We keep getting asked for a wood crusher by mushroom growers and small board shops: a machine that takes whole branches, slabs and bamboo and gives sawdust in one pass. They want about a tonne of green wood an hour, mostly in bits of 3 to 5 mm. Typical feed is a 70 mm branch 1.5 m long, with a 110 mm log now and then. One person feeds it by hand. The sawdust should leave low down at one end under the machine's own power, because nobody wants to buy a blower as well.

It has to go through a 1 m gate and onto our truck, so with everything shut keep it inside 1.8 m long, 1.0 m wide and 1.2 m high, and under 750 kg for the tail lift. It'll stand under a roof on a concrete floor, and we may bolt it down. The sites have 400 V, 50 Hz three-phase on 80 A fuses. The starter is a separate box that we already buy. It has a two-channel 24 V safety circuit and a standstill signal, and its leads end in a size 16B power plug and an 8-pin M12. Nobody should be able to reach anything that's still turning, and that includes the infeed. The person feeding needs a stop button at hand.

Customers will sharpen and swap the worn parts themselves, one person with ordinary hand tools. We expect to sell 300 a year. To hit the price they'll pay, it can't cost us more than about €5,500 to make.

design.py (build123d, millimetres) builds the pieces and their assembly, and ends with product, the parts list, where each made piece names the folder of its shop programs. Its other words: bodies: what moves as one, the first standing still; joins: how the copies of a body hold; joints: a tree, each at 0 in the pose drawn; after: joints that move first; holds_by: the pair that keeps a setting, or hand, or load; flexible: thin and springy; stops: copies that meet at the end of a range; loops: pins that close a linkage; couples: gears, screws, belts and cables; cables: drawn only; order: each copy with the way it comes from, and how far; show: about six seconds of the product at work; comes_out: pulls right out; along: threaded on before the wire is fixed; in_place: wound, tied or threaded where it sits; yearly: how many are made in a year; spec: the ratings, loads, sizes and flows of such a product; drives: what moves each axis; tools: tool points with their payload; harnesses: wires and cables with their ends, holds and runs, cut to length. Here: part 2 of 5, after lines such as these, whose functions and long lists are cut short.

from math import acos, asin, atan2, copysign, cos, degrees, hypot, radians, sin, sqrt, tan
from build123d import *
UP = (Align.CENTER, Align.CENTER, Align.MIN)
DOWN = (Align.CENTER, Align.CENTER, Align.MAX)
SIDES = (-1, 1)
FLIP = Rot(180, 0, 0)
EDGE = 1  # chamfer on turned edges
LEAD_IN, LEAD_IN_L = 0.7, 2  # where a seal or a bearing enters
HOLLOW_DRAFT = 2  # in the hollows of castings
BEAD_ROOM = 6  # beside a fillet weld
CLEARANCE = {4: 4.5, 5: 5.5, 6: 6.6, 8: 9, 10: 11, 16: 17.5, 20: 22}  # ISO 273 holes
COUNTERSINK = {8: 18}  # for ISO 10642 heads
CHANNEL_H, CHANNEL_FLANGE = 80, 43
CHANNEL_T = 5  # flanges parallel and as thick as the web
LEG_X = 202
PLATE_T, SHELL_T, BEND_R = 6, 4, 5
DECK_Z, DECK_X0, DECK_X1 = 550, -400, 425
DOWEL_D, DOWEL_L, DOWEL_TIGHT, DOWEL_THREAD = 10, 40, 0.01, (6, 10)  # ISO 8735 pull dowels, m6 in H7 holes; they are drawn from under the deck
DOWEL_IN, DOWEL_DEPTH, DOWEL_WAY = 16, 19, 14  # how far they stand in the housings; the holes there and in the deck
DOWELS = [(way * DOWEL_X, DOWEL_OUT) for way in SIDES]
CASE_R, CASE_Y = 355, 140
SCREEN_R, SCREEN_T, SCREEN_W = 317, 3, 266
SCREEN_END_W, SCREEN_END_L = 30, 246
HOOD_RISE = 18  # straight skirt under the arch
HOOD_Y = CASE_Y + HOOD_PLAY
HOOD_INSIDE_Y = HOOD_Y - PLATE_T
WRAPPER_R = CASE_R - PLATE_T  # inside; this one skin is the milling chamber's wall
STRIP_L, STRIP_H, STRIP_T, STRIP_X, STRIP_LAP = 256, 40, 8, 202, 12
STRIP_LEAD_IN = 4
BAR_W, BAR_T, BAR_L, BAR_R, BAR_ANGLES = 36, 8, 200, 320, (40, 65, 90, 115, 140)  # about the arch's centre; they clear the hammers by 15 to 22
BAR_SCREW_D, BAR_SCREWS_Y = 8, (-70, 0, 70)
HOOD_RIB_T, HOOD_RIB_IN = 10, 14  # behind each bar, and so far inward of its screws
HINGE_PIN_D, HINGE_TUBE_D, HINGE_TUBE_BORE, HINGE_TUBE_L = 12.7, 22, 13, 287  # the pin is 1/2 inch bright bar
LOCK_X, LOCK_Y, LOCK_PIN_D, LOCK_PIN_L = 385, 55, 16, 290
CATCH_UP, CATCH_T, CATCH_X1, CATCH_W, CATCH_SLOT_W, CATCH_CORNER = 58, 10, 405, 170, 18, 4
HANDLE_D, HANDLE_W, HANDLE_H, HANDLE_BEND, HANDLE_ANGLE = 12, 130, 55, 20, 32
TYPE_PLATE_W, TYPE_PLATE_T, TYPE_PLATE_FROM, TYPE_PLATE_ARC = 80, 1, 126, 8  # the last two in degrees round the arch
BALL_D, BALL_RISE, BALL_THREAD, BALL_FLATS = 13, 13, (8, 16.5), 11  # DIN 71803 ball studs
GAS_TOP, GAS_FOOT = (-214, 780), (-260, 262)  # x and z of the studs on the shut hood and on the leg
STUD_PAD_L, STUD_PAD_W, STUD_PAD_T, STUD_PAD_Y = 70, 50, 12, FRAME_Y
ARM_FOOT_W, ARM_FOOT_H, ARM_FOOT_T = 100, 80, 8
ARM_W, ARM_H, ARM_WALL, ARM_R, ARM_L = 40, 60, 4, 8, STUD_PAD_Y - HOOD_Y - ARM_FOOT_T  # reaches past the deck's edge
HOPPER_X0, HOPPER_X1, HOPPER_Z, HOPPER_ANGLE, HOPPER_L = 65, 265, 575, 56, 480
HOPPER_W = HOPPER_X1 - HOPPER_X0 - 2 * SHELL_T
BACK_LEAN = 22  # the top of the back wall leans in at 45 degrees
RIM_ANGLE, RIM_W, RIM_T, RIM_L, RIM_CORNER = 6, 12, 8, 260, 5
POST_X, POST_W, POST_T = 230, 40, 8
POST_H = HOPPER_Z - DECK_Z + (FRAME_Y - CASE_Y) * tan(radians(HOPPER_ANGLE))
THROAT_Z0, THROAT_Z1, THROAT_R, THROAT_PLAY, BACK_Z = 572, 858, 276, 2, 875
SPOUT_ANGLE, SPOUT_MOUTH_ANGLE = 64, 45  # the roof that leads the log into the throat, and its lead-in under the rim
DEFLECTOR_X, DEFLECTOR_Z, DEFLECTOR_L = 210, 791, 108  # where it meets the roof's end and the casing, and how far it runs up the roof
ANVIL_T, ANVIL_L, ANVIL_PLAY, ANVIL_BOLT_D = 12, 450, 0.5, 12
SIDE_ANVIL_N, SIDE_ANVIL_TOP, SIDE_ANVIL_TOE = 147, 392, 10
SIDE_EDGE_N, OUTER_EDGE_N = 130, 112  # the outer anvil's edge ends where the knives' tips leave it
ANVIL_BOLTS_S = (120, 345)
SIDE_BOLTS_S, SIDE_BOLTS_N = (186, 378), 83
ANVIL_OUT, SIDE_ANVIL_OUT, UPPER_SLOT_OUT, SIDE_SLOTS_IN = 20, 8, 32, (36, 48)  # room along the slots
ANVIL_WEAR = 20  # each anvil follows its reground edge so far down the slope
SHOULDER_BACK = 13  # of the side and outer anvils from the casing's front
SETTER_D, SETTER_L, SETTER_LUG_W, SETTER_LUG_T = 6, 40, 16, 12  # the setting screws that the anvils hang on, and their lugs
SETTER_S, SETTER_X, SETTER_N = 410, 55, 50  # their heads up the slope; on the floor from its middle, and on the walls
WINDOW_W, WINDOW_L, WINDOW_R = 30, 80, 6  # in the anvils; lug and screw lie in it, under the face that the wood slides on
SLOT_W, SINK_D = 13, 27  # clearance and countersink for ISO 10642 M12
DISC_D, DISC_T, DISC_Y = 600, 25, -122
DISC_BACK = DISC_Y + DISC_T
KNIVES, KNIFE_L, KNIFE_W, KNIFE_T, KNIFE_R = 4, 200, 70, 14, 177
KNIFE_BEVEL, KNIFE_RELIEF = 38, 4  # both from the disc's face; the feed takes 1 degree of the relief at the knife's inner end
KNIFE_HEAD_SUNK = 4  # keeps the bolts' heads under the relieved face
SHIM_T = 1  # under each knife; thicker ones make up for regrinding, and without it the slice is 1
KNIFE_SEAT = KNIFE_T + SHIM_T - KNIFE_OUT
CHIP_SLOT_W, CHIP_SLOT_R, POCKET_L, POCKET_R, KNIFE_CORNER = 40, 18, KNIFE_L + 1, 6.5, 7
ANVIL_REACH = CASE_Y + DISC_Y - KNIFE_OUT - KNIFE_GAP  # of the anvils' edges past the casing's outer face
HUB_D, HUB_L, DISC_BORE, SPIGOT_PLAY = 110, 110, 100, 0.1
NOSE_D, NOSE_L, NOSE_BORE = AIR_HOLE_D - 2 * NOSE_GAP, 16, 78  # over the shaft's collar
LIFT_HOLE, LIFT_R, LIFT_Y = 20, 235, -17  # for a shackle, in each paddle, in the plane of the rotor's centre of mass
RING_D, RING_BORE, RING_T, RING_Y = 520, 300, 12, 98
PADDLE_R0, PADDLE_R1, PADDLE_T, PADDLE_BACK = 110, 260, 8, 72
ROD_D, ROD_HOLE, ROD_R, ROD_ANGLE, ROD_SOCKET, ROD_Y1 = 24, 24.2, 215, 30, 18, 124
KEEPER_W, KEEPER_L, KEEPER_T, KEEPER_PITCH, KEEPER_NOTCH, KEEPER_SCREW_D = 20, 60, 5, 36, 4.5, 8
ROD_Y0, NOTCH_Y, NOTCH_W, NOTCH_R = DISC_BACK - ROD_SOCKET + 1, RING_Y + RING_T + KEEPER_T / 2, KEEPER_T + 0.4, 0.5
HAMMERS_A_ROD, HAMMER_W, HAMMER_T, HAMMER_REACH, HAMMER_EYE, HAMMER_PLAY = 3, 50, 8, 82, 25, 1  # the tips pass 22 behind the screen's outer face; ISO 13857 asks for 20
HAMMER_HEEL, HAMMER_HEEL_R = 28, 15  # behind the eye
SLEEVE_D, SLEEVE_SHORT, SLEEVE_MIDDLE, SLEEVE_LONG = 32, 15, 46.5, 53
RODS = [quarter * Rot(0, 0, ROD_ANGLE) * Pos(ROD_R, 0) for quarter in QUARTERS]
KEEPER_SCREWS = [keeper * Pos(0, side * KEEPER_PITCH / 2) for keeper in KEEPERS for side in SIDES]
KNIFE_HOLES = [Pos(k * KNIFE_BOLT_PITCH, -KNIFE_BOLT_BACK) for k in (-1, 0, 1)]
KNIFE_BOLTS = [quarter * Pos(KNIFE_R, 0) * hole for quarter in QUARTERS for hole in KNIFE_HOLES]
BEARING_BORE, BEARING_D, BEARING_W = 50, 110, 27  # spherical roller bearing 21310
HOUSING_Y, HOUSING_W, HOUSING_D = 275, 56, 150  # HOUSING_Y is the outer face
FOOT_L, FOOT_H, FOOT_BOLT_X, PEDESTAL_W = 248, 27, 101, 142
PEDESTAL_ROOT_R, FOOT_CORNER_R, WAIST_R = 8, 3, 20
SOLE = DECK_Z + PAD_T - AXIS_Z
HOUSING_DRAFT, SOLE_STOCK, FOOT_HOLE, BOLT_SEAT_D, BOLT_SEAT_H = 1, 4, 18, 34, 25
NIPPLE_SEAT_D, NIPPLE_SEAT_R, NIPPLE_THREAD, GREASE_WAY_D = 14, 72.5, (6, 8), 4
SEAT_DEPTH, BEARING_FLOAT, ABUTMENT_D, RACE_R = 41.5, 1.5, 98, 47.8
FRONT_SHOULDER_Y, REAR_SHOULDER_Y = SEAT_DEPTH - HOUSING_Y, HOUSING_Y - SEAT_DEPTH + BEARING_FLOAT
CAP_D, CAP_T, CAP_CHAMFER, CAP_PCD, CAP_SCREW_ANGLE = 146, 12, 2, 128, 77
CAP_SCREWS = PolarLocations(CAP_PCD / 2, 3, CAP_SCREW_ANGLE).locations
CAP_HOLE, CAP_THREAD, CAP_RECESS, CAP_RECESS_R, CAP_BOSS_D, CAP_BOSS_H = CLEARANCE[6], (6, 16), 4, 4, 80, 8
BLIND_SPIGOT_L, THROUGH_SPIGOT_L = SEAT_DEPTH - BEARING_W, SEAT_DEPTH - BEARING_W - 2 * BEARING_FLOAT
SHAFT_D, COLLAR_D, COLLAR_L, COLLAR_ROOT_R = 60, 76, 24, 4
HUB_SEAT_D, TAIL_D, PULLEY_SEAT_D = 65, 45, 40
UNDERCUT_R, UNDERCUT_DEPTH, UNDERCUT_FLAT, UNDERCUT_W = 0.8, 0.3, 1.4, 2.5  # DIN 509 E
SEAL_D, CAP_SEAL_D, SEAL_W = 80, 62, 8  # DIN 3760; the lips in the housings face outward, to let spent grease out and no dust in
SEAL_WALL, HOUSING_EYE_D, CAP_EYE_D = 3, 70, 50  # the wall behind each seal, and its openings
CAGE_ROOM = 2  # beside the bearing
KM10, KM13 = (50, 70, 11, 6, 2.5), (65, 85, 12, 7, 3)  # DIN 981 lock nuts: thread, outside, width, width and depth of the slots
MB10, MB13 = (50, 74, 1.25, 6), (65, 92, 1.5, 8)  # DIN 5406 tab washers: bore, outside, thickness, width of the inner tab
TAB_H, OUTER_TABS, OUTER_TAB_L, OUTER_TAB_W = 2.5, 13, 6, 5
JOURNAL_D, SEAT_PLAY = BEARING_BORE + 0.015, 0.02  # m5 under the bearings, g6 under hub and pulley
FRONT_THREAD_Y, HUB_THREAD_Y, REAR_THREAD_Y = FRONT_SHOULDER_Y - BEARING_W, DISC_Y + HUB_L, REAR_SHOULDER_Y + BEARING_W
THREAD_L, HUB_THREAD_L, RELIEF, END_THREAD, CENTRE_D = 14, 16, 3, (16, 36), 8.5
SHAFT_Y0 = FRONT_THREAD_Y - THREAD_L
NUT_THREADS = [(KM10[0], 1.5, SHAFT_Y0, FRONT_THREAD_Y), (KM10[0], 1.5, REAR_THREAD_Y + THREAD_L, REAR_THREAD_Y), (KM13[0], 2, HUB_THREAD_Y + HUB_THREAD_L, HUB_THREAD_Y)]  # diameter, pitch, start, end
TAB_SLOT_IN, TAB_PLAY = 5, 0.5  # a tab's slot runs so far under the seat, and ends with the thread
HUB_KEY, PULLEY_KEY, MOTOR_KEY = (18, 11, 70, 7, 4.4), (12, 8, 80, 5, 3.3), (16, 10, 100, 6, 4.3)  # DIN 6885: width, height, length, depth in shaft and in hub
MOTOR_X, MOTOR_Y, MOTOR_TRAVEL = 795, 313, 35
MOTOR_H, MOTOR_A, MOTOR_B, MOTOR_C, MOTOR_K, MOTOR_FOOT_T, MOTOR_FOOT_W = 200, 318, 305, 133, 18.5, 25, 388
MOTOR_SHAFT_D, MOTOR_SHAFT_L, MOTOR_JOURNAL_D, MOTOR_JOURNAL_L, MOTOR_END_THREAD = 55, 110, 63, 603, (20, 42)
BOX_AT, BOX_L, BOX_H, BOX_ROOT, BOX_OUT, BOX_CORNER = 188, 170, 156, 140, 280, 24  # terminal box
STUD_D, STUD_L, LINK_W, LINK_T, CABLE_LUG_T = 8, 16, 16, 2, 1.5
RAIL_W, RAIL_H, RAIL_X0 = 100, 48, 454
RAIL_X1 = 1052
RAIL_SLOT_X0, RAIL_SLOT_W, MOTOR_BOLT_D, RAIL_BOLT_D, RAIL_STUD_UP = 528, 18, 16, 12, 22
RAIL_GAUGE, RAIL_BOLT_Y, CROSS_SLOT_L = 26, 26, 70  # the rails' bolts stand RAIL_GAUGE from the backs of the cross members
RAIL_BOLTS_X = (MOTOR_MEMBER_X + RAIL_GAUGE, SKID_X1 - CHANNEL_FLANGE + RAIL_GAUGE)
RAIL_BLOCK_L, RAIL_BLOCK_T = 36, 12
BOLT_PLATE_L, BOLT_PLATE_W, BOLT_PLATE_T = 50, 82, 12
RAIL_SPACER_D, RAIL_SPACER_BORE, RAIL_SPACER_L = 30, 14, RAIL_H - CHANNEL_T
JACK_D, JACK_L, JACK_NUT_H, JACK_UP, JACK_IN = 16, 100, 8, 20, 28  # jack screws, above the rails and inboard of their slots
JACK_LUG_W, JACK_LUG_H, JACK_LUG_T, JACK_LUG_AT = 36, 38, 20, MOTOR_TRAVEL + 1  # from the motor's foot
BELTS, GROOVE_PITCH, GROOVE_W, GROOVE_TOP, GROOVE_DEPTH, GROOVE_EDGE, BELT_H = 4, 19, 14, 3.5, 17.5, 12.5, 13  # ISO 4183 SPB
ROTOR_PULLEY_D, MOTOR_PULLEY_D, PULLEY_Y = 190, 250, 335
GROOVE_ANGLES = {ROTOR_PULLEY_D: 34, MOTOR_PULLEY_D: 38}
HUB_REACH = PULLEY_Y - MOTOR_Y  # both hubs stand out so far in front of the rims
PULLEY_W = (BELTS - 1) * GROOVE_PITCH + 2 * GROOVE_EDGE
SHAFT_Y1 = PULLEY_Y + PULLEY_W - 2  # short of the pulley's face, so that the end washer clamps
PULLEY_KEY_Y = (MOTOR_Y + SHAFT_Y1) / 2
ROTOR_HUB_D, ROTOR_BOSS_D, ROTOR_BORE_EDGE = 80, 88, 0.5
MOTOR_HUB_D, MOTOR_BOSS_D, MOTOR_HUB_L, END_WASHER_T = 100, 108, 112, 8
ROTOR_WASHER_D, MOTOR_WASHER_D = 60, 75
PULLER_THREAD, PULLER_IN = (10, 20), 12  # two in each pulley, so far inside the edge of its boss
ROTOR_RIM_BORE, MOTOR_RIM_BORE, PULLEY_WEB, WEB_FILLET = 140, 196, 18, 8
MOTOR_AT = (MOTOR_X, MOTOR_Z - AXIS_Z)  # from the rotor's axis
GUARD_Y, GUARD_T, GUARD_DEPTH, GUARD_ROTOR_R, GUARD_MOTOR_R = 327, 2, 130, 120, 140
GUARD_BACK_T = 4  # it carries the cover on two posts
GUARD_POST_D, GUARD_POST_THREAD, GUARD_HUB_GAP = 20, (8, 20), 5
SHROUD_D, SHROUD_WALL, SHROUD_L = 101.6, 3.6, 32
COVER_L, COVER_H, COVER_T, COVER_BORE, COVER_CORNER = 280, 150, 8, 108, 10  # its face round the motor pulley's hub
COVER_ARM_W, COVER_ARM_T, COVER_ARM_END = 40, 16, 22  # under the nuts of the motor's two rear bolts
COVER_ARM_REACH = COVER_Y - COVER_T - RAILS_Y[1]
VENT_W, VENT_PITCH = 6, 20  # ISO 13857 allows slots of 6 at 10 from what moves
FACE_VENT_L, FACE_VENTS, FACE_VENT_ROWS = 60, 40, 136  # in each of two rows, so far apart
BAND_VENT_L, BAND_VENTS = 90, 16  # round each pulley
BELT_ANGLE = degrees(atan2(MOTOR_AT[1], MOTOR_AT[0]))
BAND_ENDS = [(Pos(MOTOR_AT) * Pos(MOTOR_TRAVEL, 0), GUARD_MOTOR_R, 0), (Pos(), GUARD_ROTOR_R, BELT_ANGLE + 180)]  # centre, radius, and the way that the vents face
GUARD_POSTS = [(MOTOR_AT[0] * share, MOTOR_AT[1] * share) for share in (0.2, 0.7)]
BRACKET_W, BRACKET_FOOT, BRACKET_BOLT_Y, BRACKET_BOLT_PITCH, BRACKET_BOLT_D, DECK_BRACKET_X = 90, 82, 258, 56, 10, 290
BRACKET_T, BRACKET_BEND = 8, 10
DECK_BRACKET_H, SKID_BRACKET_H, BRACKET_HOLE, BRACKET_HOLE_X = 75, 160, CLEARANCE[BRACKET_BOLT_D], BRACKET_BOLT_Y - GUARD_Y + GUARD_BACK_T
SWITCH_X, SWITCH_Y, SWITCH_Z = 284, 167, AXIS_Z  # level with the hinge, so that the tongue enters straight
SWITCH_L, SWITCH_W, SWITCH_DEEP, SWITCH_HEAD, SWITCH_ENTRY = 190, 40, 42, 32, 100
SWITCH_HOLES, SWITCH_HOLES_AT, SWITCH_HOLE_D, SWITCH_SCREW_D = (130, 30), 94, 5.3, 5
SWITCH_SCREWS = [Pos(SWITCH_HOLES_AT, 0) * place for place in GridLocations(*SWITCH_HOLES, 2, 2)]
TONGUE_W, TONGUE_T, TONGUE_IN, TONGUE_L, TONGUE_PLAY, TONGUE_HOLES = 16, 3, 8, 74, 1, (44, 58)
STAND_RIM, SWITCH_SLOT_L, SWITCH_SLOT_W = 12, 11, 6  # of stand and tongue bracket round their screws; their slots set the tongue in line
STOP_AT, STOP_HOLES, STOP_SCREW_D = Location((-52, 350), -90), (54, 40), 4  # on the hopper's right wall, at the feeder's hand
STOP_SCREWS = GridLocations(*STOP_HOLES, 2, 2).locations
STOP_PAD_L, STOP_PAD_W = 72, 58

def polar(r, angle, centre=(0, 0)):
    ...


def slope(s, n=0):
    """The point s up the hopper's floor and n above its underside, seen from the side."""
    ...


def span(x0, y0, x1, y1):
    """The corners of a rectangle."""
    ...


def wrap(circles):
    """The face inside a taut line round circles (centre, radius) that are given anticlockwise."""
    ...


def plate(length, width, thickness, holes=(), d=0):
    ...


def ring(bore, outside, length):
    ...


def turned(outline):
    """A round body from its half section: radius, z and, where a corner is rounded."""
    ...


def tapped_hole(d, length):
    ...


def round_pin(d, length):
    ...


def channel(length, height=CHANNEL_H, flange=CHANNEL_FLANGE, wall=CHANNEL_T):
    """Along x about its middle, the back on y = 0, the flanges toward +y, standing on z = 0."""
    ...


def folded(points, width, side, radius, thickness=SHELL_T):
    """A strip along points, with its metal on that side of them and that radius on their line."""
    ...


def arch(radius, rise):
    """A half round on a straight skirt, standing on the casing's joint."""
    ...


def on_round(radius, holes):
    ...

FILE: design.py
def make_hood_wrapper():
    with BuildPart() as wrapper:
        with BuildSketch():
            add(arch(CASE_R, HOOD_RISE))
            add(arch(WRAPPER_R, HOOD_RISE), mode=Mode.SUBTRACT)
        extrude(amount=HOOD_INSIDE_Y, both=True)
    return wrapper.part


def make_hood_rib():
    """About the screws of its breaker bar; y runs out to the wrapper."""
    with BuildPart() as rib:
        with BuildSketch():
            Polygon(*span(-BAR_L / 2, -HOOD_RIB_IN, BAR_L / 2, sqrt(WRAPPER_R**2 - HOOD_RIB_T**2 / 4) - BAR_R), align=None)
        extrude(amount=HOOD_RIB_T)
        with Locations(*[(y, 0) for y in BAR_SCREWS_Y]):
            Hole(CLEARANCE[BAR_SCREW_D] / 2)
    return rib.part


def make_hood_sill():
    """Holds the screen down and covers its edge. It is welded to the wrapper from above."""
    return plate(WRAPPER_R - SCREEN_R, SCREEN_END_L, PLATE_T)


def make_breaker_bar():
    """It stands on the side of its rib that the wood strikes, and is turned end for end when its inner edge is worn."""
    with BuildPart() as bar:
        Box(BAR_L, BAR_W, BAR_T, align=UP)
        with Locations(*[(y, 0, BAR_T) for y in BAR_SCREWS_Y]):
            CounterSinkHole(CLEARANCE[BAR_SCREW_D] / 2, COUNTERSINK[BAR_SCREW_D] / 2, counter_sink_angle=90)
    return bar.part


def make_hood_strip():
    """Its lower inner edge is bevelled, and leads the hood onto the casing."""
    with BuildPart() as strip:
        Box(STRIP_L, STRIP_H, STRIP_T, align=UP)
        chamfer(strip.edges().filter_by(Axis.X).group_by(Axis.Z)[0].sort_by(Axis.Y)[0], STRIP_LEAD_IN)
    return strip.part


def make_hinge_tube():
    return ring(HINGE_TUBE_BORE, HINGE_TUBE_D, HINGE_TUBE_L)


def make_hood_catch():
    """About the line of the swing bolts. It is welded to the shut hood as it lies on the lock lugs."""
    root, tip = sqrt(CASE_R**2 - (CATCH_UP - HOOD_RISE) ** 2) - LOCK_X, CATCH_X1 - LOCK_X
    with BuildPart() as catch:
        with BuildSketch() as outline:
            Polygon(*span(root, -CATCH_W / 2, tip, CATCH_W / 2), align=None)
            with Locations(*[(tip, side * LOCK_Y) for side in SIDES]):
                SlotCenterToCenter(2 * tip, CATCH_SLOT_W, mode=Mode.SUBTRACT)
            fillet(outline.vertices().group_by(Axis.X)[-1], CATCH_CORNER)
        extrude(amount=CATCH_T)
    return catch.part


def make_hood_handle():
    with BuildPart() as handle:
        with BuildLine(Plane.YZ) as path:
            FilletPolyline((-HANDLE_W / 2, 0), (-HANDLE_W / 2, HANDLE_H), (HANDLE_W / 2, HANDLE_H), (HANDLE_W / 2, 0), radius=HANDLE_BEND)
        with BuildSketch():
            with Locations((0, -HANDLE_W / 2)):
                Circle(HANDLE_D / 2)
        sweep(path=path.line)
    return handle.part


def make_type_plate():
    with BuildPart() as sign:
        with BuildSketch(Plane.XZ):
            Polygon(*span(CASE_R, -TYPE_PLATE_W / 2, CASE_R + TYPE_PLATE_T, TYPE_PLATE_W / 2), align=None)
        revolve(axis=Axis.Z, revolution_arc=TYPE_PLATE_ARC)
    return sign.part


def make_arm_foot():
    """Spreads the gas spring's moment over the hood's back."""
    return plate(ARM_FOOT_W, ARM_FOOT_H, ARM_FOOT_T)


def make_spring_arm():
    with BuildPart() as arm:
        with BuildSketch():
            RectangleRounded(ARM_W, ARM_H, ARM_R)
            offset(amount=-ARM_WALL, mode=Mode.SUBTRACT)
        extrude(amount=ARM_L)
    return arm.part


def make_stud_pad():
    return plate(STUD_PAD_L, STUD_PAD_W, STUD_PAD_T, [(0, 0)], BALL_THREAD[0])


def make_spring_anchor():
    """About the lower ball stud; it lies across both flanges of a rear leg."""
    with BuildPart() as anchor:
        with BuildSketch() as outline:
            Polygon(*span(-STUD_PAD_W / 2, -STUD_PAD_W / 2, CHANNEL_H / 2 - LEG_X - GAS_FOOT[0], STUD_PAD_W / 2), align=None)
            fillet(outline.vertices().group_by(Axis.X)[0], STUD_PAD_T)
        extrude(amount=STUD_PAD_T)
        Hole(BALL_THREAD[0] / 2)
    return anchor.part


def make_tongue_bracket():
    """About the switch's slot; x runs out from the hood's back."""
    with BuildPart() as bracket:
        with BuildSketch() as outline:
            Polygon(*span(HOOD_Y - SWITCH_Y - SWITCH_DEEP / 2, TONGUE_HOLES[0] - STAND_RIM, STAND_RIM, TONGUE_HOLES[1] + STAND_RIM), align=None)
            fillet(outline.vertices().group_by(Axis.X)[-1], STAND_RIM / 2)
            with Locations(*[(0, up) for up in TONGUE_HOLES]):
                SlotOverall(SWITCH_SLOT_L, SWITCH_SLOT_W, mode=Mode.SUBTRACT)
        extrude(amount=PLATE_T)
    return bracket.part


def make_switch_stand():
    """About the switch's slot."""
    reach = SWITCH_HOLES[0] / 2 + STAND_RIM
    with BuildPart() as stand:
        with BuildSketch() as outline:
            Polygon(*span(SWITCH_HOLES_AT - reach, DECK_Z - SWITCH_Z, SWITCH_HOLES_AT + reach, SWITCH_HOLES[1] / 2 + STAND_RIM), align=None)
            fillet(outline.vertices().group_by(Axis.Y)[-1], STAND_RIM / 2)
            with Locations(*SWITCH_SCREWS):
                SlotOverall(SWITCH_SLOT_L, SWITCH_SLOT_W, mode=Mode.SUBTRACT)
        extrude(amount=PLATE_T)
    return stand.part


# ---- Hopper: its walls are drawn from the foot of its floor


def rim_height(y):
    front = slope(HOPPER_L)
    return front[1] + (y - front[0]) * tan(radians(RIM_ANGLE))


def slot_ends(bolt, down, up):
    """Centres of the ends of a slot in which an anvil's bolt moves so far each way."""
    play = (SLOT_W - ANVIL_BOLT_D) / 2
    return bolt - down + play, bolt + up - play


def make_hopper_wall():
    top = rim_height(-BACK_LEAN)
    with BuildPart() as wall:
        with BuildSketch():
            Polygon((0, 0), (0, top - BACK_LEAN), (-BACK_LEAN, top), slope(HOPPER_L), align=None)
            for bolt, room in zip(SIDE_BOLTS_S, SIDE_SLOTS_IN):
                low, high = slot_ends(bolt, room, SIDE_ANVIL_OUT)
                SlotCenterPoint(slope((low + high) / 2, SIDE_BOLTS_N), slope(high, SIDE_BOLTS_N), SLOT_W, mode=Mode.SUBTRACT)
        extrude(amount=SHELL_T)
    return wall.part


def make_stop_pad():
    """Keeps the stop button's screws out of the hopper."""
    return plate(STOP_PAD_L, STOP_PAD_W, PLATE_T, STOP_SCREWS, STOP_SCREW_D)


def make_hopper_floor():
    """y runs up the slope."""
    with BuildPart() as floor:
        with BuildSketch():
            Polygon(*span(-HOPPER_W / 2, (THROAT_Z0 - HOPPER_Z) / sin(radians(HOPPER_ANGLE)), HOPPER_W / 2, HOPPER_L - SHELL_T / tan(radians(HOPPER_ANGLE + RIM_ANGLE))), align=None)
            for bolt, room in zip(ANVIL_BOLTS_S, (ANVIL_OUT, UPPER_SLOT_OUT)):
                low, high = slot_ends(bolt, ANVIL_WEAR, room)
                with Locations((0, (low + high) / 2)):
                    SlotCenterToCenter(high - low, SLOT_W, rotation=90, mode=Mode.SUBTRACT)
        extrude(amount=SHELL_T)
    return floor.part


def hopper_back_line():
    top = rim_height(-BACK_LEAN)
    return [(0, BACK_Z - HOPPER_Z), (0, top - BACK_LEAN), (-BACK_LEAN, top)]


def make_hopper_back():
    return folded(hopper_back_line(), HOPPER_W, Side.LEFT, BEND_R + SHELL_T)


def hopper_roof_line():
    """From the top of the throat up along the log, then back to the upper end of the hopper's back."""
    foot, top = (0, THROAT_Z1 - HOPPER_Z), polar(-SHELL_T, SPOUT_MOUTH_ANGLE, polar(EDGE, SPOUT_MOUTH_ANGLE - 90, hopper_back_line()[-1]))
    length = (Vector(top) - Vector(foot)).dot(Vector(polar(1, 90 + SPOUT_MOUTH_ANGLE))) / sin(radians(SPOUT_ANGLE + SPOUT_MOUTH_ANGLE))
    return [foot, polar(length, 180 - SPOUT_ANGLE, foot), top]


def make_hopper_roof():
    return folded(hopper_roof_line(), HOPPER_W, Side.LEFT, BEND_R)


def deflector_corners():
    """In the product: on the casing's front beside the outer anvil, at the roof's end, and up the roof."""
    x, end = HOPPER_X1 - SHELL_T - ANVIL_T - 2 * ANVIL_PLAY, (-CASE_Y, THROAT_Z1 - SHELL_T / cos(radians(SPOUT_ANGLE)))
    return [Vector(x, -CASE_Y, DEFLECTOR_Z), Vector(DEFLECTOR_X, *end), Vector(x, *polar(DEFLECTOR_L, 180 - SPOUT_ANGLE, end))]


def deflector_plane():
    low, end, tip = deflector_corners()
    return Plane(low, end - low, (tip - low).cross(end - low))


def make_throat_deflector():
    """Leads wood out of the corner that the knives don't sweep."""
    with BuildPart() as deflector:
        with BuildSketch():
            Polygon(*[tuple(deflector_plane().to_local_coords(corner))[:2] for corner in deflector_corners()[::-1]], align=None)
        extrude(amount=SHELL_T)
    return deflector.part


def make_hopper_rim():
    with BuildPart() as rim:
        with BuildSketch():
            RectangleRounded(HOPPER_W + 2 * RIM_W, RIM_L, RIM_CORNER)
            Rectangle(HOPPER_W, RIM_L - 2 * RIM_W, mode=Mode.SUBTRACT)
        extrude(amount=RIM_T)
    return rim.part


def make_hopper_post():
    """Its front edge stands on the deck's."""
    with BuildPart() as post:
        with BuildSketch():
            Polygon((0, 0), (POST_W, 0), (POST_W, POST_H - POST_W * tan(radians(HOPPER_ANGLE))), (0, POST_H), align=None)
        extrude(amount=POST_T)
    return post.part


def make_setting_lug():
    """About the screw; it is as high as an anvil is thick."""
    return plate(SETTER_LUG_W, ANVIL_T, SETTER_LUG_T, [(0, 0)], SETTER_D)


def make_bottom_anvil():
    """y runs up the slope; the upper corner of its square lower end is the edge."""
    edge = ((SHELL_T + ANVIL_T) * sin(radians(HOPPER_ANGLE)) - ANVIL_REACH) / cos(radians(HOPPER_ANGLE))
    with BuildPart() as anvil:
        with Locations((0, edge + ANVIL_L / 2)):
            Box(HOPPER_W - 2 * (ANVIL_T + ANVIL_PLAY), ANVIL_L, ANVIL_T, align=UP)
        with BuildSketch():
            with Locations(*[(side * SETTER_X, SETTER_S - WINDOW_L / 2) for side in SIDES]):
                RectangleRounded(WINDOW_W, WINDOW_L, WINDOW_R)
        extrude(amount=ANVIL_T, mode=Mode.SUBTRACT)
        with Locations(*[(0, s, ANVIL_T) for s in ANVIL_BOLTS_S]):
            CounterSinkHole(SLOT_W / 2, SINK_D / 2, counter_sink_angle=90)
    return anvil.part


def wall_anvil(edge_n):
    """It clears the seam along the hopper's floor."""
    c, s = cos(radians(HOPPER_ANGLE)), sin(radians(HOPPER_ANGLE))
    shoulder, foot = -SHOULDER_BACK, SHELL_T + BEAD_ROOM
    lower = [(y, (n - y * s) / c) for y, n in ((ANVIL_REACH, foot), (ANVIL_REACH, edge_n), (shoulder, edge_n), (shoulder, SIDE_ANVIL_N))]
    upper = [((n - SIDE_ANVIL_TOP * c) / s, SIDE_ANVIL_TOP) for n in (SIDE_ANVIL_N, foot)]
    with BuildPart() as anvil:
        with BuildSketch() as outline:
            Polygon(*lower, *upper, align=None)
            chamfer(outline.vertices().sort_by(Axis.Y)[0], SIDE_ANVIL_TOE)
            with Locations(slope(SETTER_S - WINDOW_L / 2, SETTER_N)):
                RectangleRounded(WINDOW_L, WINDOW_W, WINDOW_R, rotation=-HOPPER_ANGLE, mode=Mode.SUBTRACT)
        extrude(amount=ANVIL_T)
        with Locations(*[(*slope(bolt, SIDE_BOLTS_N), ANVIL_T) for bolt in SIDE_BOLTS_S]):
            CounterSinkHole(SLOT_W / 2, SINK_D / 2, counter_sink_angle=90)
    return anvil.part


def make_side_anvil():
    """Below the axis the knives sweep inward, against this one."""
    return wall_anvil(SIDE_EDGE_N)


def make_outer_anvil():
    """Above the axis they sweep outward, against this one."""
    with BuildPart() as anvil:
        add(wall_anvil(OUTER_EDGE_N))
        mirror(about=Plane.XY, mode=Mode.REPLACE)
    return anvil.part


# ---- Rotor: drawn about z; the first knife's edge lies along +x and moves toward +y


def shaft_halves():
    """The outline from the front end up to the collar, and that from the rear end."""
    square, edge, thread_start, seal_lead = [(0, 0)], [(EDGE, 0), (0, EDGE)], [(RELIEF / 2, 0), (0, RELIEF / 2)], [(LEAD_IN, 0), (0, LEAD_IN_L)]
    relieved, undercut = [(0, RELIEF)], [(0, UNDERCUT_W), (UNDERCUT_DEPTH, UNDERCUT_FLAT), (UNDERCUT_DEPTH, 0, UNDERCUT_R)]

    def step(d, start, end, lead, root):
        way = copysign(1, end - start)
        return [*[(d / 2 - deep, start + way * along) for deep, along in lead], *[(d / 2 - deep, end - way * along, *radius) for deep, along, *radius in root]]

    front = [
        *step(KM10[0], SHAFT_Y0, FRONT_THREAD_Y, thread_start, square),
        *step(JOURNAL_D, FRONT_THREAD_Y, FRONT_SHOULDER_Y, relieved, undercut),
        *step(SHAFT_D, FRONT_SHOULDER_Y, DISC_Y - COLLAR_L, seal_lead, [(0, 0, COLLAR_ROOT_R)]),
        *step(COLLAR_D, DISC_Y - COLLAR_L, DISC_Y, edge, []),
    ]
    rear = [
        *step(PULLEY_SEAT_D - SEAT_PLAY, SHAFT_Y1, MOTOR_Y, edge, undercut),
        *step(TAIL_D, MOTOR_Y, REAR_THREAD_Y + THREAD_L, seal_lead, undercut),
        *step(KM10[0], REAR_THREAD_Y + THREAD_L, REAR_THREAD_Y, thread_start, square),
        *step(JOURNAL_D, REAR_THREAD_Y, REAR_SHOULDER_Y, relieved, undercut),
        *step(SHAFT_D, REAR_SHOULDER_Y, HUB_THREAD_Y + HUB_THREAD_L, seal_lead, [(0, 0, UNDERCUT_R)]),
        *step(KM13[0], HUB_THREAD_Y + HUB_THREAD_L, HUB_THREAD_Y, thread_start, square),
        *step(HUB_SEAT_D - SEAT_PLAY, HUB_THREAD_Y, DISC_Y, relieved, undercut),
        *step(COLLAR_D, DISC_Y, DISC_Y - COLLAR_L, edge, []),
    ]
    return front, rear


def shaft_slots():
    """Diameter, middle, length, width and depth of the two keyways and of the slots for the washers' tabs."""
    keyways = [(d, y, key[2], key[0], key[3]) for d, y, key in ((HUB_SEAT_D, DISC_Y + HUB_L / 2, HUB_KEY), (PULLEY_SEAT_D, PULLEY_KEY_Y, PULLEY_KEY))]
    tabs = []
    for (d, _, start, end), washer in zip(NUT_THREADS, (MB10, MB10, MB13)):
        width, way = washer[3] + TAB_PLAY, copysign(1, start - end)
        first, last = end - way * TAB_SLOT_IN, start + way * width / 2
        tabs.append((d, (first + last) / 2, abs(last - first), width, TAB_H + TAB_PLAY))
    return keyways + tabs


def make_shaft():
    front, rear = shaft_halves()
    with BuildPart() as shaft:
        add(turned([(0, SHAFT_Y0 + CENTRE_D / 2 / tan(radians(30))), (CENTRE_D / 2, SHAFT_Y0), *front, *rear[::-1], (0, SHAFT_Y1)]))
        for d, _, start, end in NUT_THREADS:
            with Locations((0, 0, end if end > start else end - RELIEF)):
                add(ring(d - RELIEF, d + RELIEF, RELIEF), mode=Mode.SUBTRACT)
        for d, y, length, width, depth in shaft_slots():
            with BuildSketch(Plane.YZ.offset(d / 2)):
                with Locations((0, y)):
                    SlotOverall(length, width, rotation=90)
            extrude(amount=depth, both=True, mode=Mode.SUBTRACT)
        with Locations((0, 0, SHAFT_Y1)):
            tapped_hole(*END_THREAD)
    return shaft.part


def make_disc():
    """The face that meets the log lies on z = 0."""
    with BuildPart() as disc:
        Cylinder(DISC_D / 2, DISC_T, align=UP)
        Hole(DISC_BORE / 2)
        chamfer(disc.edges().filter_by(GeomType.CIRCLE), EDGE)
        with BuildSketch():  # knife seats
            with PolarLocations(KNIFE_R, KNIVES):
                with Locations((0, -KNIFE_W / 2)):
                    RectangleRounded(POCKET_L, KNIFE_W, POCKET_R)
        extrude(amount=KNIFE_SEAT, mode=Mode.SUBTRACT)
        with BuildSketch():  # chip slots; their round ends ease the stress at speed
            with PolarLocations(KNIFE_R, KNIVES):
                RectangleRounded(POCKET_L, CHIP_SLOT_W, CHIP_SLOT_R)
        extrude(amount=DISC_T, mode=Mode.SUBTRACT)
        with Locations(*KNIFE_BOLTS):
            Hole(SLOT_W / 2)
        with Locations(*[rod * Pos(0, 0, DISC_T) for rod in RODS]):
            Hole(ROD_HOLE / 2, ROD_SOCKET)
    return disc.part


def keyed_bore(d, key):
    with BuildSketch(mode=Mode.PRIVATE) as bore:
        Circle(d / 2)
        Polygon(*span(0, -key[0] / 2, d / 2 + key[4], key[0] / 2), align=None)
    return bore.sketch


def make_hub():
    """The face that meets the shaft's collar lies on z = 0."""
    with BuildPart() as hub:
        Cylinder((DISC_BORE - SPIGOT_PLAY) / 2, DISC_T, align=UP)
        with Locations((0, 0, DISC_T)):
            Cylinder(HUB_D / 2, HUB_L - DISC_T, align=UP)
        Hole(HUB_SEAT_D / 2)
        chamfer(hub.edges().group_by(Axis.Z)[0] + hub.edges().group_by(Axis.Z)[-1], EDGE)
        with BuildSketch():
            Circle(NOSE_D / 2)
            Circle(NOSE_BORE / 2, mode=Mode.SUBTRACT)
        extrude(amount=-NOSE_L)
        chamfer(hub.edges().group_by(Axis.Z)[0], EDGE)
        extrude(keyed_bore(HUB_SEAT_D, HUB_KEY), HUB_L, mode=Mode.SUBTRACT)
    return hub.part


def make_paddle():
    return plate(PADDLE_R1 - PADDLE_R0, RING_Y - DISC_BACK, PADDLE_T, [(LIFT_R - (PADDLE_R0 + PADDLE_R1) / 2, LIFT_Y - (DISC_BACK + RING_Y) / 2)], LIFT_HOLE)


def make_rod_ring():
    with BuildPart() as support:
        add(ring(RING_BORE, RING_D, RING_T))
        with Locations(*RODS):
            Hole(ROD_HOLE / 2)
        with Locations(*KEEPER_SCREWS):
            Hole(KEEPER_SCREW_D / 2)
    return support.part


def make_knife():
    """The edge lies along x, on z = 0; the face toward the log falls away behind it."""
    with BuildPart() as knife:
        with BuildSketch(Plane.YZ):
            Polygon((0, 0), (-KNIFE_T / tan(radians(KNIFE_BEVEL)), KNIFE_T), (-KNIFE_W, KNIFE_T), (-KNIFE_W, KNIFE_W * tan(radians(KNIFE_RELIEF))), align=None)
        extrude(amount=KNIFE_L / 2, both=True)
        fillet(knife.edges().filter_by(Axis.Z), KNIFE_CORNER)
        with Locations(*[hole * Pos(0, 0, KNIFE_HEAD_SUNK) * FLIP for hole in KNIFE_HOLES]):
            CounterSinkHole(SLOT_W / 2, SINK_D / 2, counter_sink_angle=90)
    return knife.part


def make_knife_shim():
    """About the knife's edge; it covers the seat behind the chip slot."""
    with BuildPart() as shim:
        with BuildSketch() as outline:
            Polygon(*span(-KNIFE_L / 2, -KNIFE_W, KNIFE_L / 2, -CHIP_SLOT_W / 2), align=None)
            fillet(outline.vertices(), KNIFE_CORNER)
        extrude(amount=SHIM_T)
        with Locations(*KNIFE_HOLES):
            Hole(SLOT_W / 2)
    return shim.part


def make_hammer():
    with BuildPart() as hammer:
        with BuildSketch() as outline:
            Polygon(*span(-HAMMER_HEEL, -HAMMER_W / 2, HAMMER_REACH, HAMMER_W / 2), align=None)
            fillet(outline.vertices().group_by(Axis.X)[0], HAMMER_HEEL_R)
        extrude(amount=HAMMER_T)
        Hole(HAMMER_EYE / 2)
    return hammer.part


def make_hammer_rod():
    with BuildPart() as rod:
        with Locations((0, 0, (ROD_Y0 + ROD_Y1) / 2)):
            add(round_pin(ROD_D, ROD_Y1 - ROD_Y0))
        with BuildSketch(Plane.XZ):  # the keeper's notch
            with Locations((-ROD_D / 2, NOTCH_Y)):
                RectangleRounded(2 * (KEEPER_NOTCH + NOTCH_R), NOTCH_W, NOTCH_R)
        extrude(amount=ROD_D / 2, both=True, mode=Mode.SUBTRACT)
    return rod.part


def make_rod_keeper():
    """DIN 15058 axle holder; it lies on the side of the rod that carries no load."""
    return plate(KEEPER_W, KEEPER_L, KEEPER_T, [(0, side * KEEPER_PITCH / 2) for side in SIDES], CLEARANCE[KEEPER_SCREW_D])


def make_short_sleeve():
    return ring(HAMMER_EYE, SLEEVE_D, SLEEVE_SHORT)


def make_middle_sleeve():
    return ring(HAMMER_EYE, SLEEVE_D, SLEEVE_MIDDLE)


def make_long_sleeve():
    return ring(HAMMER_EYE, SLEEVE_D, SLEEVE_LONG)


# ---- Bearing housings: the outer face lies on z = 0, and y is up


def housing_casting(width):
    """Its draft rises from the inner face, where the mould parts."""
    low, top = SOLE - SOLE_STOCK, SOLE + FOOT_H
    waist = -sqrt(HOUSING_D**2 - PEDESTAL_W**2) / 2
    parting = Plane.XY.offset(-HOUSING_W)
    with BuildPart() as casting:
        with BuildSketch(parting) as outline:
            Circle(HOUSING_D / 2)
            Polygon(*span(-PEDESTAL_W / 2, low, PEDESTAL_W / 2, 0), align=None)
            Polygon(*span(-FOOT_L / 2, low, FOOT_L / 2, top), align=None)
            Polygon(*span(-FOOT_L, -HOUSING_D, FOOT_L, low), align=None, mode=Mode.SUBTRACT)
            for x, y, radius in ((PEDESTAL_W / 2, top, PEDESTAL_ROOT_R), (FOOT_L / 2, top, FOOT_CORNER_R), (PEDESTAL_W / 2, waist, WAIST_R)):
                fillet([outline.vertices().sort_by_distance((side * x, y, 0))[0] for side in SIDES], radius)
        extrude(amount=width)
        draft(casting.faces().filter_by(Plane.XY, reverse=True), parting, HOUSING_DRAFT)
    return casting.part

def bore_seat(d, mouth, floor):
    """The outline of a seat with its lead-in."""
    return [(d / 2 + LEAD_IN, mouth), (d / 2, mouth + copysign(LEAD_IN_L, floor - mouth)), (d / 2, floor)]


def housing_bore():
    """The H7 seat of the 21310 and the H8 seat of the seal, both open to the outer face."""
    cage, wall, eye = -SEAT_DEPTH - CAGE_ROOM, SEAL_WALL - HOUSING_W, HOUSING_EYE_D / 2
    return [*bore_seat(BEARING_D, 0, -SEAT_DEPTH), (ABUTMENT_D / 2, -SEAT_DEPTH), (ABUTMENT_D / 2, cage), *bore_seat(SEAL_D, cage, wall), (eye, wall), (eye, -HOUSING_W)]


def make_bearing_housing():
    with BuildPart() as housing:
        add(housing_casting(HOUSING_W))
        split(bisect_by=Plane.ZX.offset(SOLE))
        add(turned([(0, -HOUSING_W), *housing_bore()[::-1], (0, 0)]), mode=Mode.SUBTRACT)
        with Locations(*CAP_SCREWS):
            tapped_hole(*CAP_THREAD)
        with Locations(*[Location((side * FOOT_BOLT_X, SOLE + BOLT_SEAT_H, -HOUSING_W / 2), (-90, 0, 0)) for side in SIDES]):
            Cylinder(BOLT_SEAT_D / 2, FOOT_H, align=UP, mode=Mode.SUBTRACT)
            Hole(FOOT_HOLE / 2)
        with Locations(*[Location((x, SOLE, out - HOUSING_W / 2), (90, 0, 0)) for x, out in DOWELS]):
            Hole(DOWEL_D / 2, DOWEL_DEPTH)
        with Locations(Location((0, NIPPLE_SEAT_R, -HOUSING_W / 2), (-90, 0, 0))):  # the nipple's seat, and the way to the bearing's groove
            Cylinder(NIPPLE_SEAT_D / 2, HOUSING_D / 2 - NIPPLE_SEAT_R, align=UP, mode=Mode.SUBTRACT)
            tapped_hole(*NIPPLE_THREAD)
            Hole(GREASE_WAY_D / 2, NIPPLE_SEAT_R)
    return housing.part


def cap_hollow(spigot):
    """The cast hollow for the lock nut and the grease."""
    flank = tan(radians(HOLLOW_DRAFT))
    return turned([(0, -2 * spigot), (ABUTMENT_D / 2 + spigot * flank, -2 * spigot), (ABUTMENT_D / 2 - (spigot + CAP_RECESS) * flank, CAP_RECESS, CAP_RECESS_R), (0, CAP_RECESS)])


def bearing_cap(spigot):
    with BuildPart() as cap:
        Cylinder(CAP_D / 2, CAP_T, align=UP)
        chamfer(cap.edges().group_by(Axis.Z)[-1], CAP_CHAMFER)
        Cylinder((BEARING_D - SPIGOT_PLAY) / 2, spigot, align=DOWN)
        chamfer(cap.edges().group_by(Axis.Z)[0], EDGE)
        add(cap_hollow(spigot), mode=Mode.SUBTRACT)
        with Locations(*CAP_SCREWS):
            Hole(CAP_HOLE / 2)
    return cap.part


def make_blind_cap():
    """Its spigot clamps the front bearing, which sets the knife gap."""
    return bearing_cap(BLIND_SPIGOT_L)


def cap_bore():
    """The H8 seat of the seal, open to the spigot's side."""
    top, eye = CAP_T + CAP_BOSS_H, CAP_EYE_D / 2
    return [*bore_seat(CAP_SEAL_D, CAP_RECESS, top - SEAL_WALL), (eye, top - SEAL_WALL), (eye, top)]


def make_through_cap():
    """Its spigot leaves the rear bearing free to float."""
    with BuildPart() as cap:
        add(bearing_cap(THROUGH_SPIGOT_L))
        with Locations((0, 0, CAP_T)):
            Cylinder(CAP_BOSS_D / 2, CAP_BOSS_H, align=UP)
        chamfer(cap.edges().group_by(Axis.Z)[-1], EDGE)
        add(turned([(0, CAP_RECESS), *cap_bore(), (0, CAP_T + CAP_BOSS_H)]), mode=Mode.SUBTRACT)
    return cap.part


# ---- Belt drive


def groove_widths(pitch_d):
    """Half the width of a groove at the rim and at its root."""
    flank = tan(radians(GROOVE_ANGLES[pitch_d] / 2))
    top = GROOVE_W / 2 + GROOVE_TOP * flank
    return top, top - GROOVE_DEPTH * flank


def pulley_rim(pitch_d):
    outside, (top, root) = pitch_d / 2 + GROOVE_TOP, groove_widths(pitch_d)
    with BuildPart() as rim:
        with BuildSketch(Plane.XZ) as half:
            Polygon(*span(0, 0, outside, PULLEY_W), align=None)
            chamfer(half.vertices().group_by(Axis.X)[-1], EDGE)
            with Locations(*[(outside, GROOVE_EDGE + k * GROOVE_PITCH) for k in range(BELTS)]):
                Polygon((0, -top), (0, top), (-GROOVE_DEPTH, root), (-GROOVE_DEPTH, -root), align=None, mode=Mode.SUBTRACT)
        revolve(axis=Axis.Z)
    return rim.part


def web_hollow(side, boss_d, rim_bore):
    """The cast hollow between boss and rim on one side of a pulley's web."""
    floor, lean = (PULLEY_W + side * PULLEY_WEB) / 2, PULLEY_W * tan(radians(HOLLOW_DRAFT))
    boss, rim, mouth = boss_d / 2, rim_bore / 2, floor + side * PULLEY_W
    return turned([(boss, floor, WEB_FILLET), (rim, floor, WEB_FILLET), (rim + lean, mouth), (boss - lean, mouth)][::side])


def make_rotor_pulley():
    """The rim starts at z = 0; the hub reaches back to the shaft's shoulder."""
    with BuildPart() as pulley:
        add(pulley_rim(ROTOR_PULLEY_D))
        for side in SIDES:
            add(web_hollow(side, ROTOR_BOSS_D, ROTOR_RIM_BORE), mode=Mode.SUBTRACT)
        Cylinder(ROTOR_HUB_D / 2, HUB_REACH, align=DOWN)
        chamfer(pulley.edges().group_by(Axis.Z)[0], EDGE)
        Hole(PULLEY_SEAT_D / 2)
        chamfer(pulley.edges(Select.LAST).filter_by(GeomType.CIRCLE), ROTOR_BORE_EDGE)
        extrude(keyed_bore(PULLEY_SEAT_D, PULLEY_KEY), PULLEY_W, both=True, mode=Mode.SUBTRACT)
        with Locations(*[(0, side * (ROTOR_BOSS_D / 2 - PULLER_IN), PULLEY_W) for side in SIDES]):
            tapped_hole(*PULLER_THREAD)
    return pulley.part


def make_motor_pulley():
    """The rim starts at z = 0; the hub reaches back to the motor's shoulder."""
    with BuildPart() as pulley:
        add(pulley_rim(MOTOR_PULLEY_D))
        Cylinder(MOTOR_BOSS_D / 2, MOTOR_HUB_L - HUB_REACH, align=UP)
        for side in SIDES:
            add(web_hollow(side, MOTOR_BOSS_D, MOTOR_RIM_BORE), mode=Mode.SUBTRACT)
        Cylinder(MOTOR_HUB_D / 2, HUB_REACH, align=DOWN)
        chamfer(pulley.edges().group_by(Axis.Z)[0], EDGE)
        Hole(MOTOR_SHAFT_D / 2)
        chamfer(pulley.edges(Select.LAST).filter_by(GeomType.CIRCLE), EDGE)
        extrude(keyed_bore(MOTOR_SHAFT_D, MOTOR_KEY), MOTOR_HUB_L, both=True, mode=Mode.SUBTRACT)
        with Locations(*[(0, side * (MOTOR_BOSS_D / 2 - PULLER_IN), MOTOR_HUB_L - HUB_REACH) for side in SIDES]):
            tapped_hole(*PULLER_THREAD)
    return pulley.part


def make_rotor_end_washer():
    return ring(CLEARANCE[END_THREAD[0]], ROTOR_WASHER_D, END_WASHER_T)


def make_motor_end_washer():
    return ring(CLEARANCE[MOTOR_END_THREAD[0]], MOTOR_WASHER_D, END_WASHER_T)


def rail_slots():
    """Centres of the ends of the two slots for the motor's bolts."""
    travel = MOTOR_TRAVEL - (RAIL_SLOT_W - MOTOR_BOLT_D) / 2
    left, right = MOTOR_X - MOTOR_A / 2, MOTOR_X + MOTOR_A / 2
    return (RAIL_SLOT_X0 + RAIL_SLOT_W / 2, left + travel), (right - travel, right + travel)


def make_motor_rail():
    """x as in the product; the web's top is z = 0."""
    with BuildPart() as rail:
        with Locations(Location(((RAIL_X0 + RAIL_X1) / 2, -RAIL_W / 2, 0), (-90, 0, 0))):
            add(channel(RAIL_X1 - RAIL_X0, RAIL_W, RAIL_H))
        with BuildSketch():
            for start, end in rail_slots():
                SlotCenterPoint(((start + end) / 2, 0), (end, 0), RAIL_SLOT_W)
            with Locations((RAIL_BOLTS_X[0], 0)):
                SlotOverall(CROSS_SLOT_L, SLOT_W, rotation=90)  # swings the motor square to the belts
        extrude(amount=-CHANNEL_T, mode=Mode.SUBTRACT)
    return rail.part


def make_rail_block():
    return plate(RAIL_BLOCK_L, RAIL_W - 2 * CHANNEL_T, RAIL_BLOCK_T, [(0, RAIL_BOLT_Y)], RAIL_BOLT_D)


def make_bolt_plate():
    """A motor bolt is screwed home in it; between the rail's flanges it keeps the bolt from turning with its nut."""
    return plate(BOLT_PLATE_L, BOLT_PLATE_W, BOLT_PLATE_T, [(0, 0)], MOTOR_BOLT_D)


def make_rail_spacer():
    """Bears the rail's web where the stud clamps it."""
    return ring(RAIL_SPACER_BORE, RAIL_SPACER_D, RAIL_SPACER_L)


def make_jack_lug():
    """About the screw; y is up."""
    with BuildPart() as lug:
        with BuildSketch() as outline:
            Polygon(*span(-JACK_LUG_W / 2, -JACK_UP, JACK_LUG_W / 2, JACK_LUG_H - JACK_UP), align=None)
            fillet(outline.vertices().group_by(Axis.Y)[-1], JACK_D)
        extrude(amount=JACK_LUG_T)
        Hole(JACK_D / 2)
    return lug.part


def guard_outline(inset=0):
    """About the rotor's axis as seen from the front, with room for the motor's travel."""
    return wrap([((0, 0), GUARD_ROTOR_R - inset), *[((MOTOR_AT[0] + side * MOTOR_TRAVEL, MOTOR_AT[1]), GUARD_MOTOR_R - inset) for side in SIDES]])


def make_guard_back():
    with BuildPart() as back:
        with BuildSketch():
            add(guard_outline())
            Circle(ROTOR_HUB_D / 2 + GUARD_HUB_GAP, mode=Mode.SUBTRACT)
            with Locations(MOTOR_AT):
                SlotCenterToCenter(2 * MOTOR_TRAVEL, MOTOR_HUB_D + 2 * GUARD_HUB_GAP, mode=Mode.SUBTRACT)
        extrude(amount=GUARD_BACK_T)
    return back.part


def band_vents(radius, middle):
    """The angles of the slots in an end of the band."""
    return [middle + degrees((k - (BAND_VENTS - 1) / 2) * VENT_PITCH / (radius - GUARD_T / 2)) for k in range(BAND_VENTS)]


def make_guard_band():
    """The pulleys draw air in through 280 cm2 of slots in the face, and throw it out through 170 cm2 in the band's ends."""
    with BuildPart() as band:
        with BuildSketch():
            add(guard_outline())
            add(guard_outline(GUARD_T), mode=Mode.SUBTRACT)
        extrude(amount=GUARD_DEPTH)
        for centre, radius, middle in BAND_ENDS:
            with BuildSketch(*[centre * place for place in on_round(radius, [(angle, GUARD_DEPTH / 2) for angle in band_vents(radius, middle)])]):
                SlotOverall(BAND_VENT_L, VENT_W)
            extrude(amount=-2 * GUARD_T, mode=Mode.SUBTRACT)
    return band.part


def make_guard_face():
    with BuildPart() as face:
        with BuildSketch():
            add(guard_outline())
            with Locations(Location(Vector(MOTOR_AT) / 2, BELT_ANGLE)):
                with GridLocations(VENT_PITCH, FACE_VENT_ROWS, FACE_VENTS, 2):
                    SlotOverall(FACE_VENT_L, VENT_W, rotation=90, mode=Mode.SUBTRACT)
        extrude(amount=GUARD_T)
        with Locations(*GUARD_POSTS):
            Hole(CLEARANCE[GUARD_POST_THREAD[0]] / 2)
    return face.part


def make_guard_post():
    with BuildPart() as post:
        Cylinder(GUARD_POST_D / 2, GUARD_DEPTH, align=UP)
        chamfer(post.edges().group_by(Axis.Z)[-1], EDGE)
        with Locations((0, 0, GUARD_DEPTH)):
            tapped_hole(*GUARD_POST_THREAD)
    return post.part


def make_shaft_shroud():
    """Covers the shaft between the rear bearing and the guard."""
    return ring(SHROUD_D - 2 * SHROUD_WALL, SHROUD_D, SHROUD_L)


def make_slot_cover():
    """Shuts the guard's slot round the motor pulley's hub, wherever the motor stands. Its legs straddle the guard's bracket."""
    sole, toe, crotch = MOTOR_FOOT_T - MOTOR_H - COVER_T, (MOTOR_A + COVER_ARM_W) / 2 + COVER_T, BRACKET_W / 2 + MOTOR_TRAVEL + BEAD_ROOM
    with BuildPart() as cover:
        with BuildSketch() as outline:
            half = [(crotch, -COVER_H / 2), (crotch, sole), (toe, sole), (toe, -COVER_H / 2), (COVER_L / 2, COVER_H / 2)]
            Polygon(*half, *[(-x, y) for x, y in half[::-1]], align=None)
            fillet(outline.vertices(), COVER_CORNER)
        extrude(amount=COVER_T)
        Hole(COVER_BORE / 2)
    return cover.part


def make_cover_arm():
    """About the motor's bolt."""
    with BuildPart() as arm:
        with BuildSketch():
            Polygon(*span(-COVER_ARM_W / 2, -COVER_ARM_END, COVER_ARM_W / 2, COVER_ARM_REACH), align=None)
        extrude(amount=COVER_ARM_T)
        Hole(CLEARANCE[MOTOR_BOLT_D] / 2)
    return arm.part


def bracket_line(height):
    """The foot runs along -x from the guard's back, the upright along +y."""
    return [(-BRACKET_FOOT, 0), (0, 0), (0, height)]


def guard_bracket(height):
    with BuildPart() as bracket:
        add(folded(bracket_line(height), BRACKET_W, Side.LEFT, BRACKET_BEND + BRACKET_T, BRACKET_T))
        with Locations(*[Location((BRACKET_HOLE_X, 0, side * BRACKET_BOLT_PITCH / 2), (90, 0, 0)) for side in SIDES]):
            Hole(BRACKET_HOLE / 2)
    return bracket.part


def make_deck_bracket():
    return guard_bracket(DECK_BRACKET_H)


def make_skid_bracket():
    return guard_bracket(SKID_BRACKET_H)


# ---- Motor: z runs from the shaft's shoulder toward the fan, and y is up


def box_outline(grow=0):
    with BuildSketch(mode=Mode.PRIVATE) as outline:
        with Locations((0, BOX_AT)):
            RectangleRounded(BOX_H + 2 * grow, BOX_L + 2 * grow, BOX_CORNER + grow)
    return outline.sketch


def terminal():
    """A stud, with its nut over the place of a cable lug."""
    with BuildPart() as stud:
        Cylinder(STUD_D / 2, STUD_L, align=UP)
        with Locations((0, 0, CABLE_LUG_T)):
            add(make_nut(STUD_D))
    return stud.part
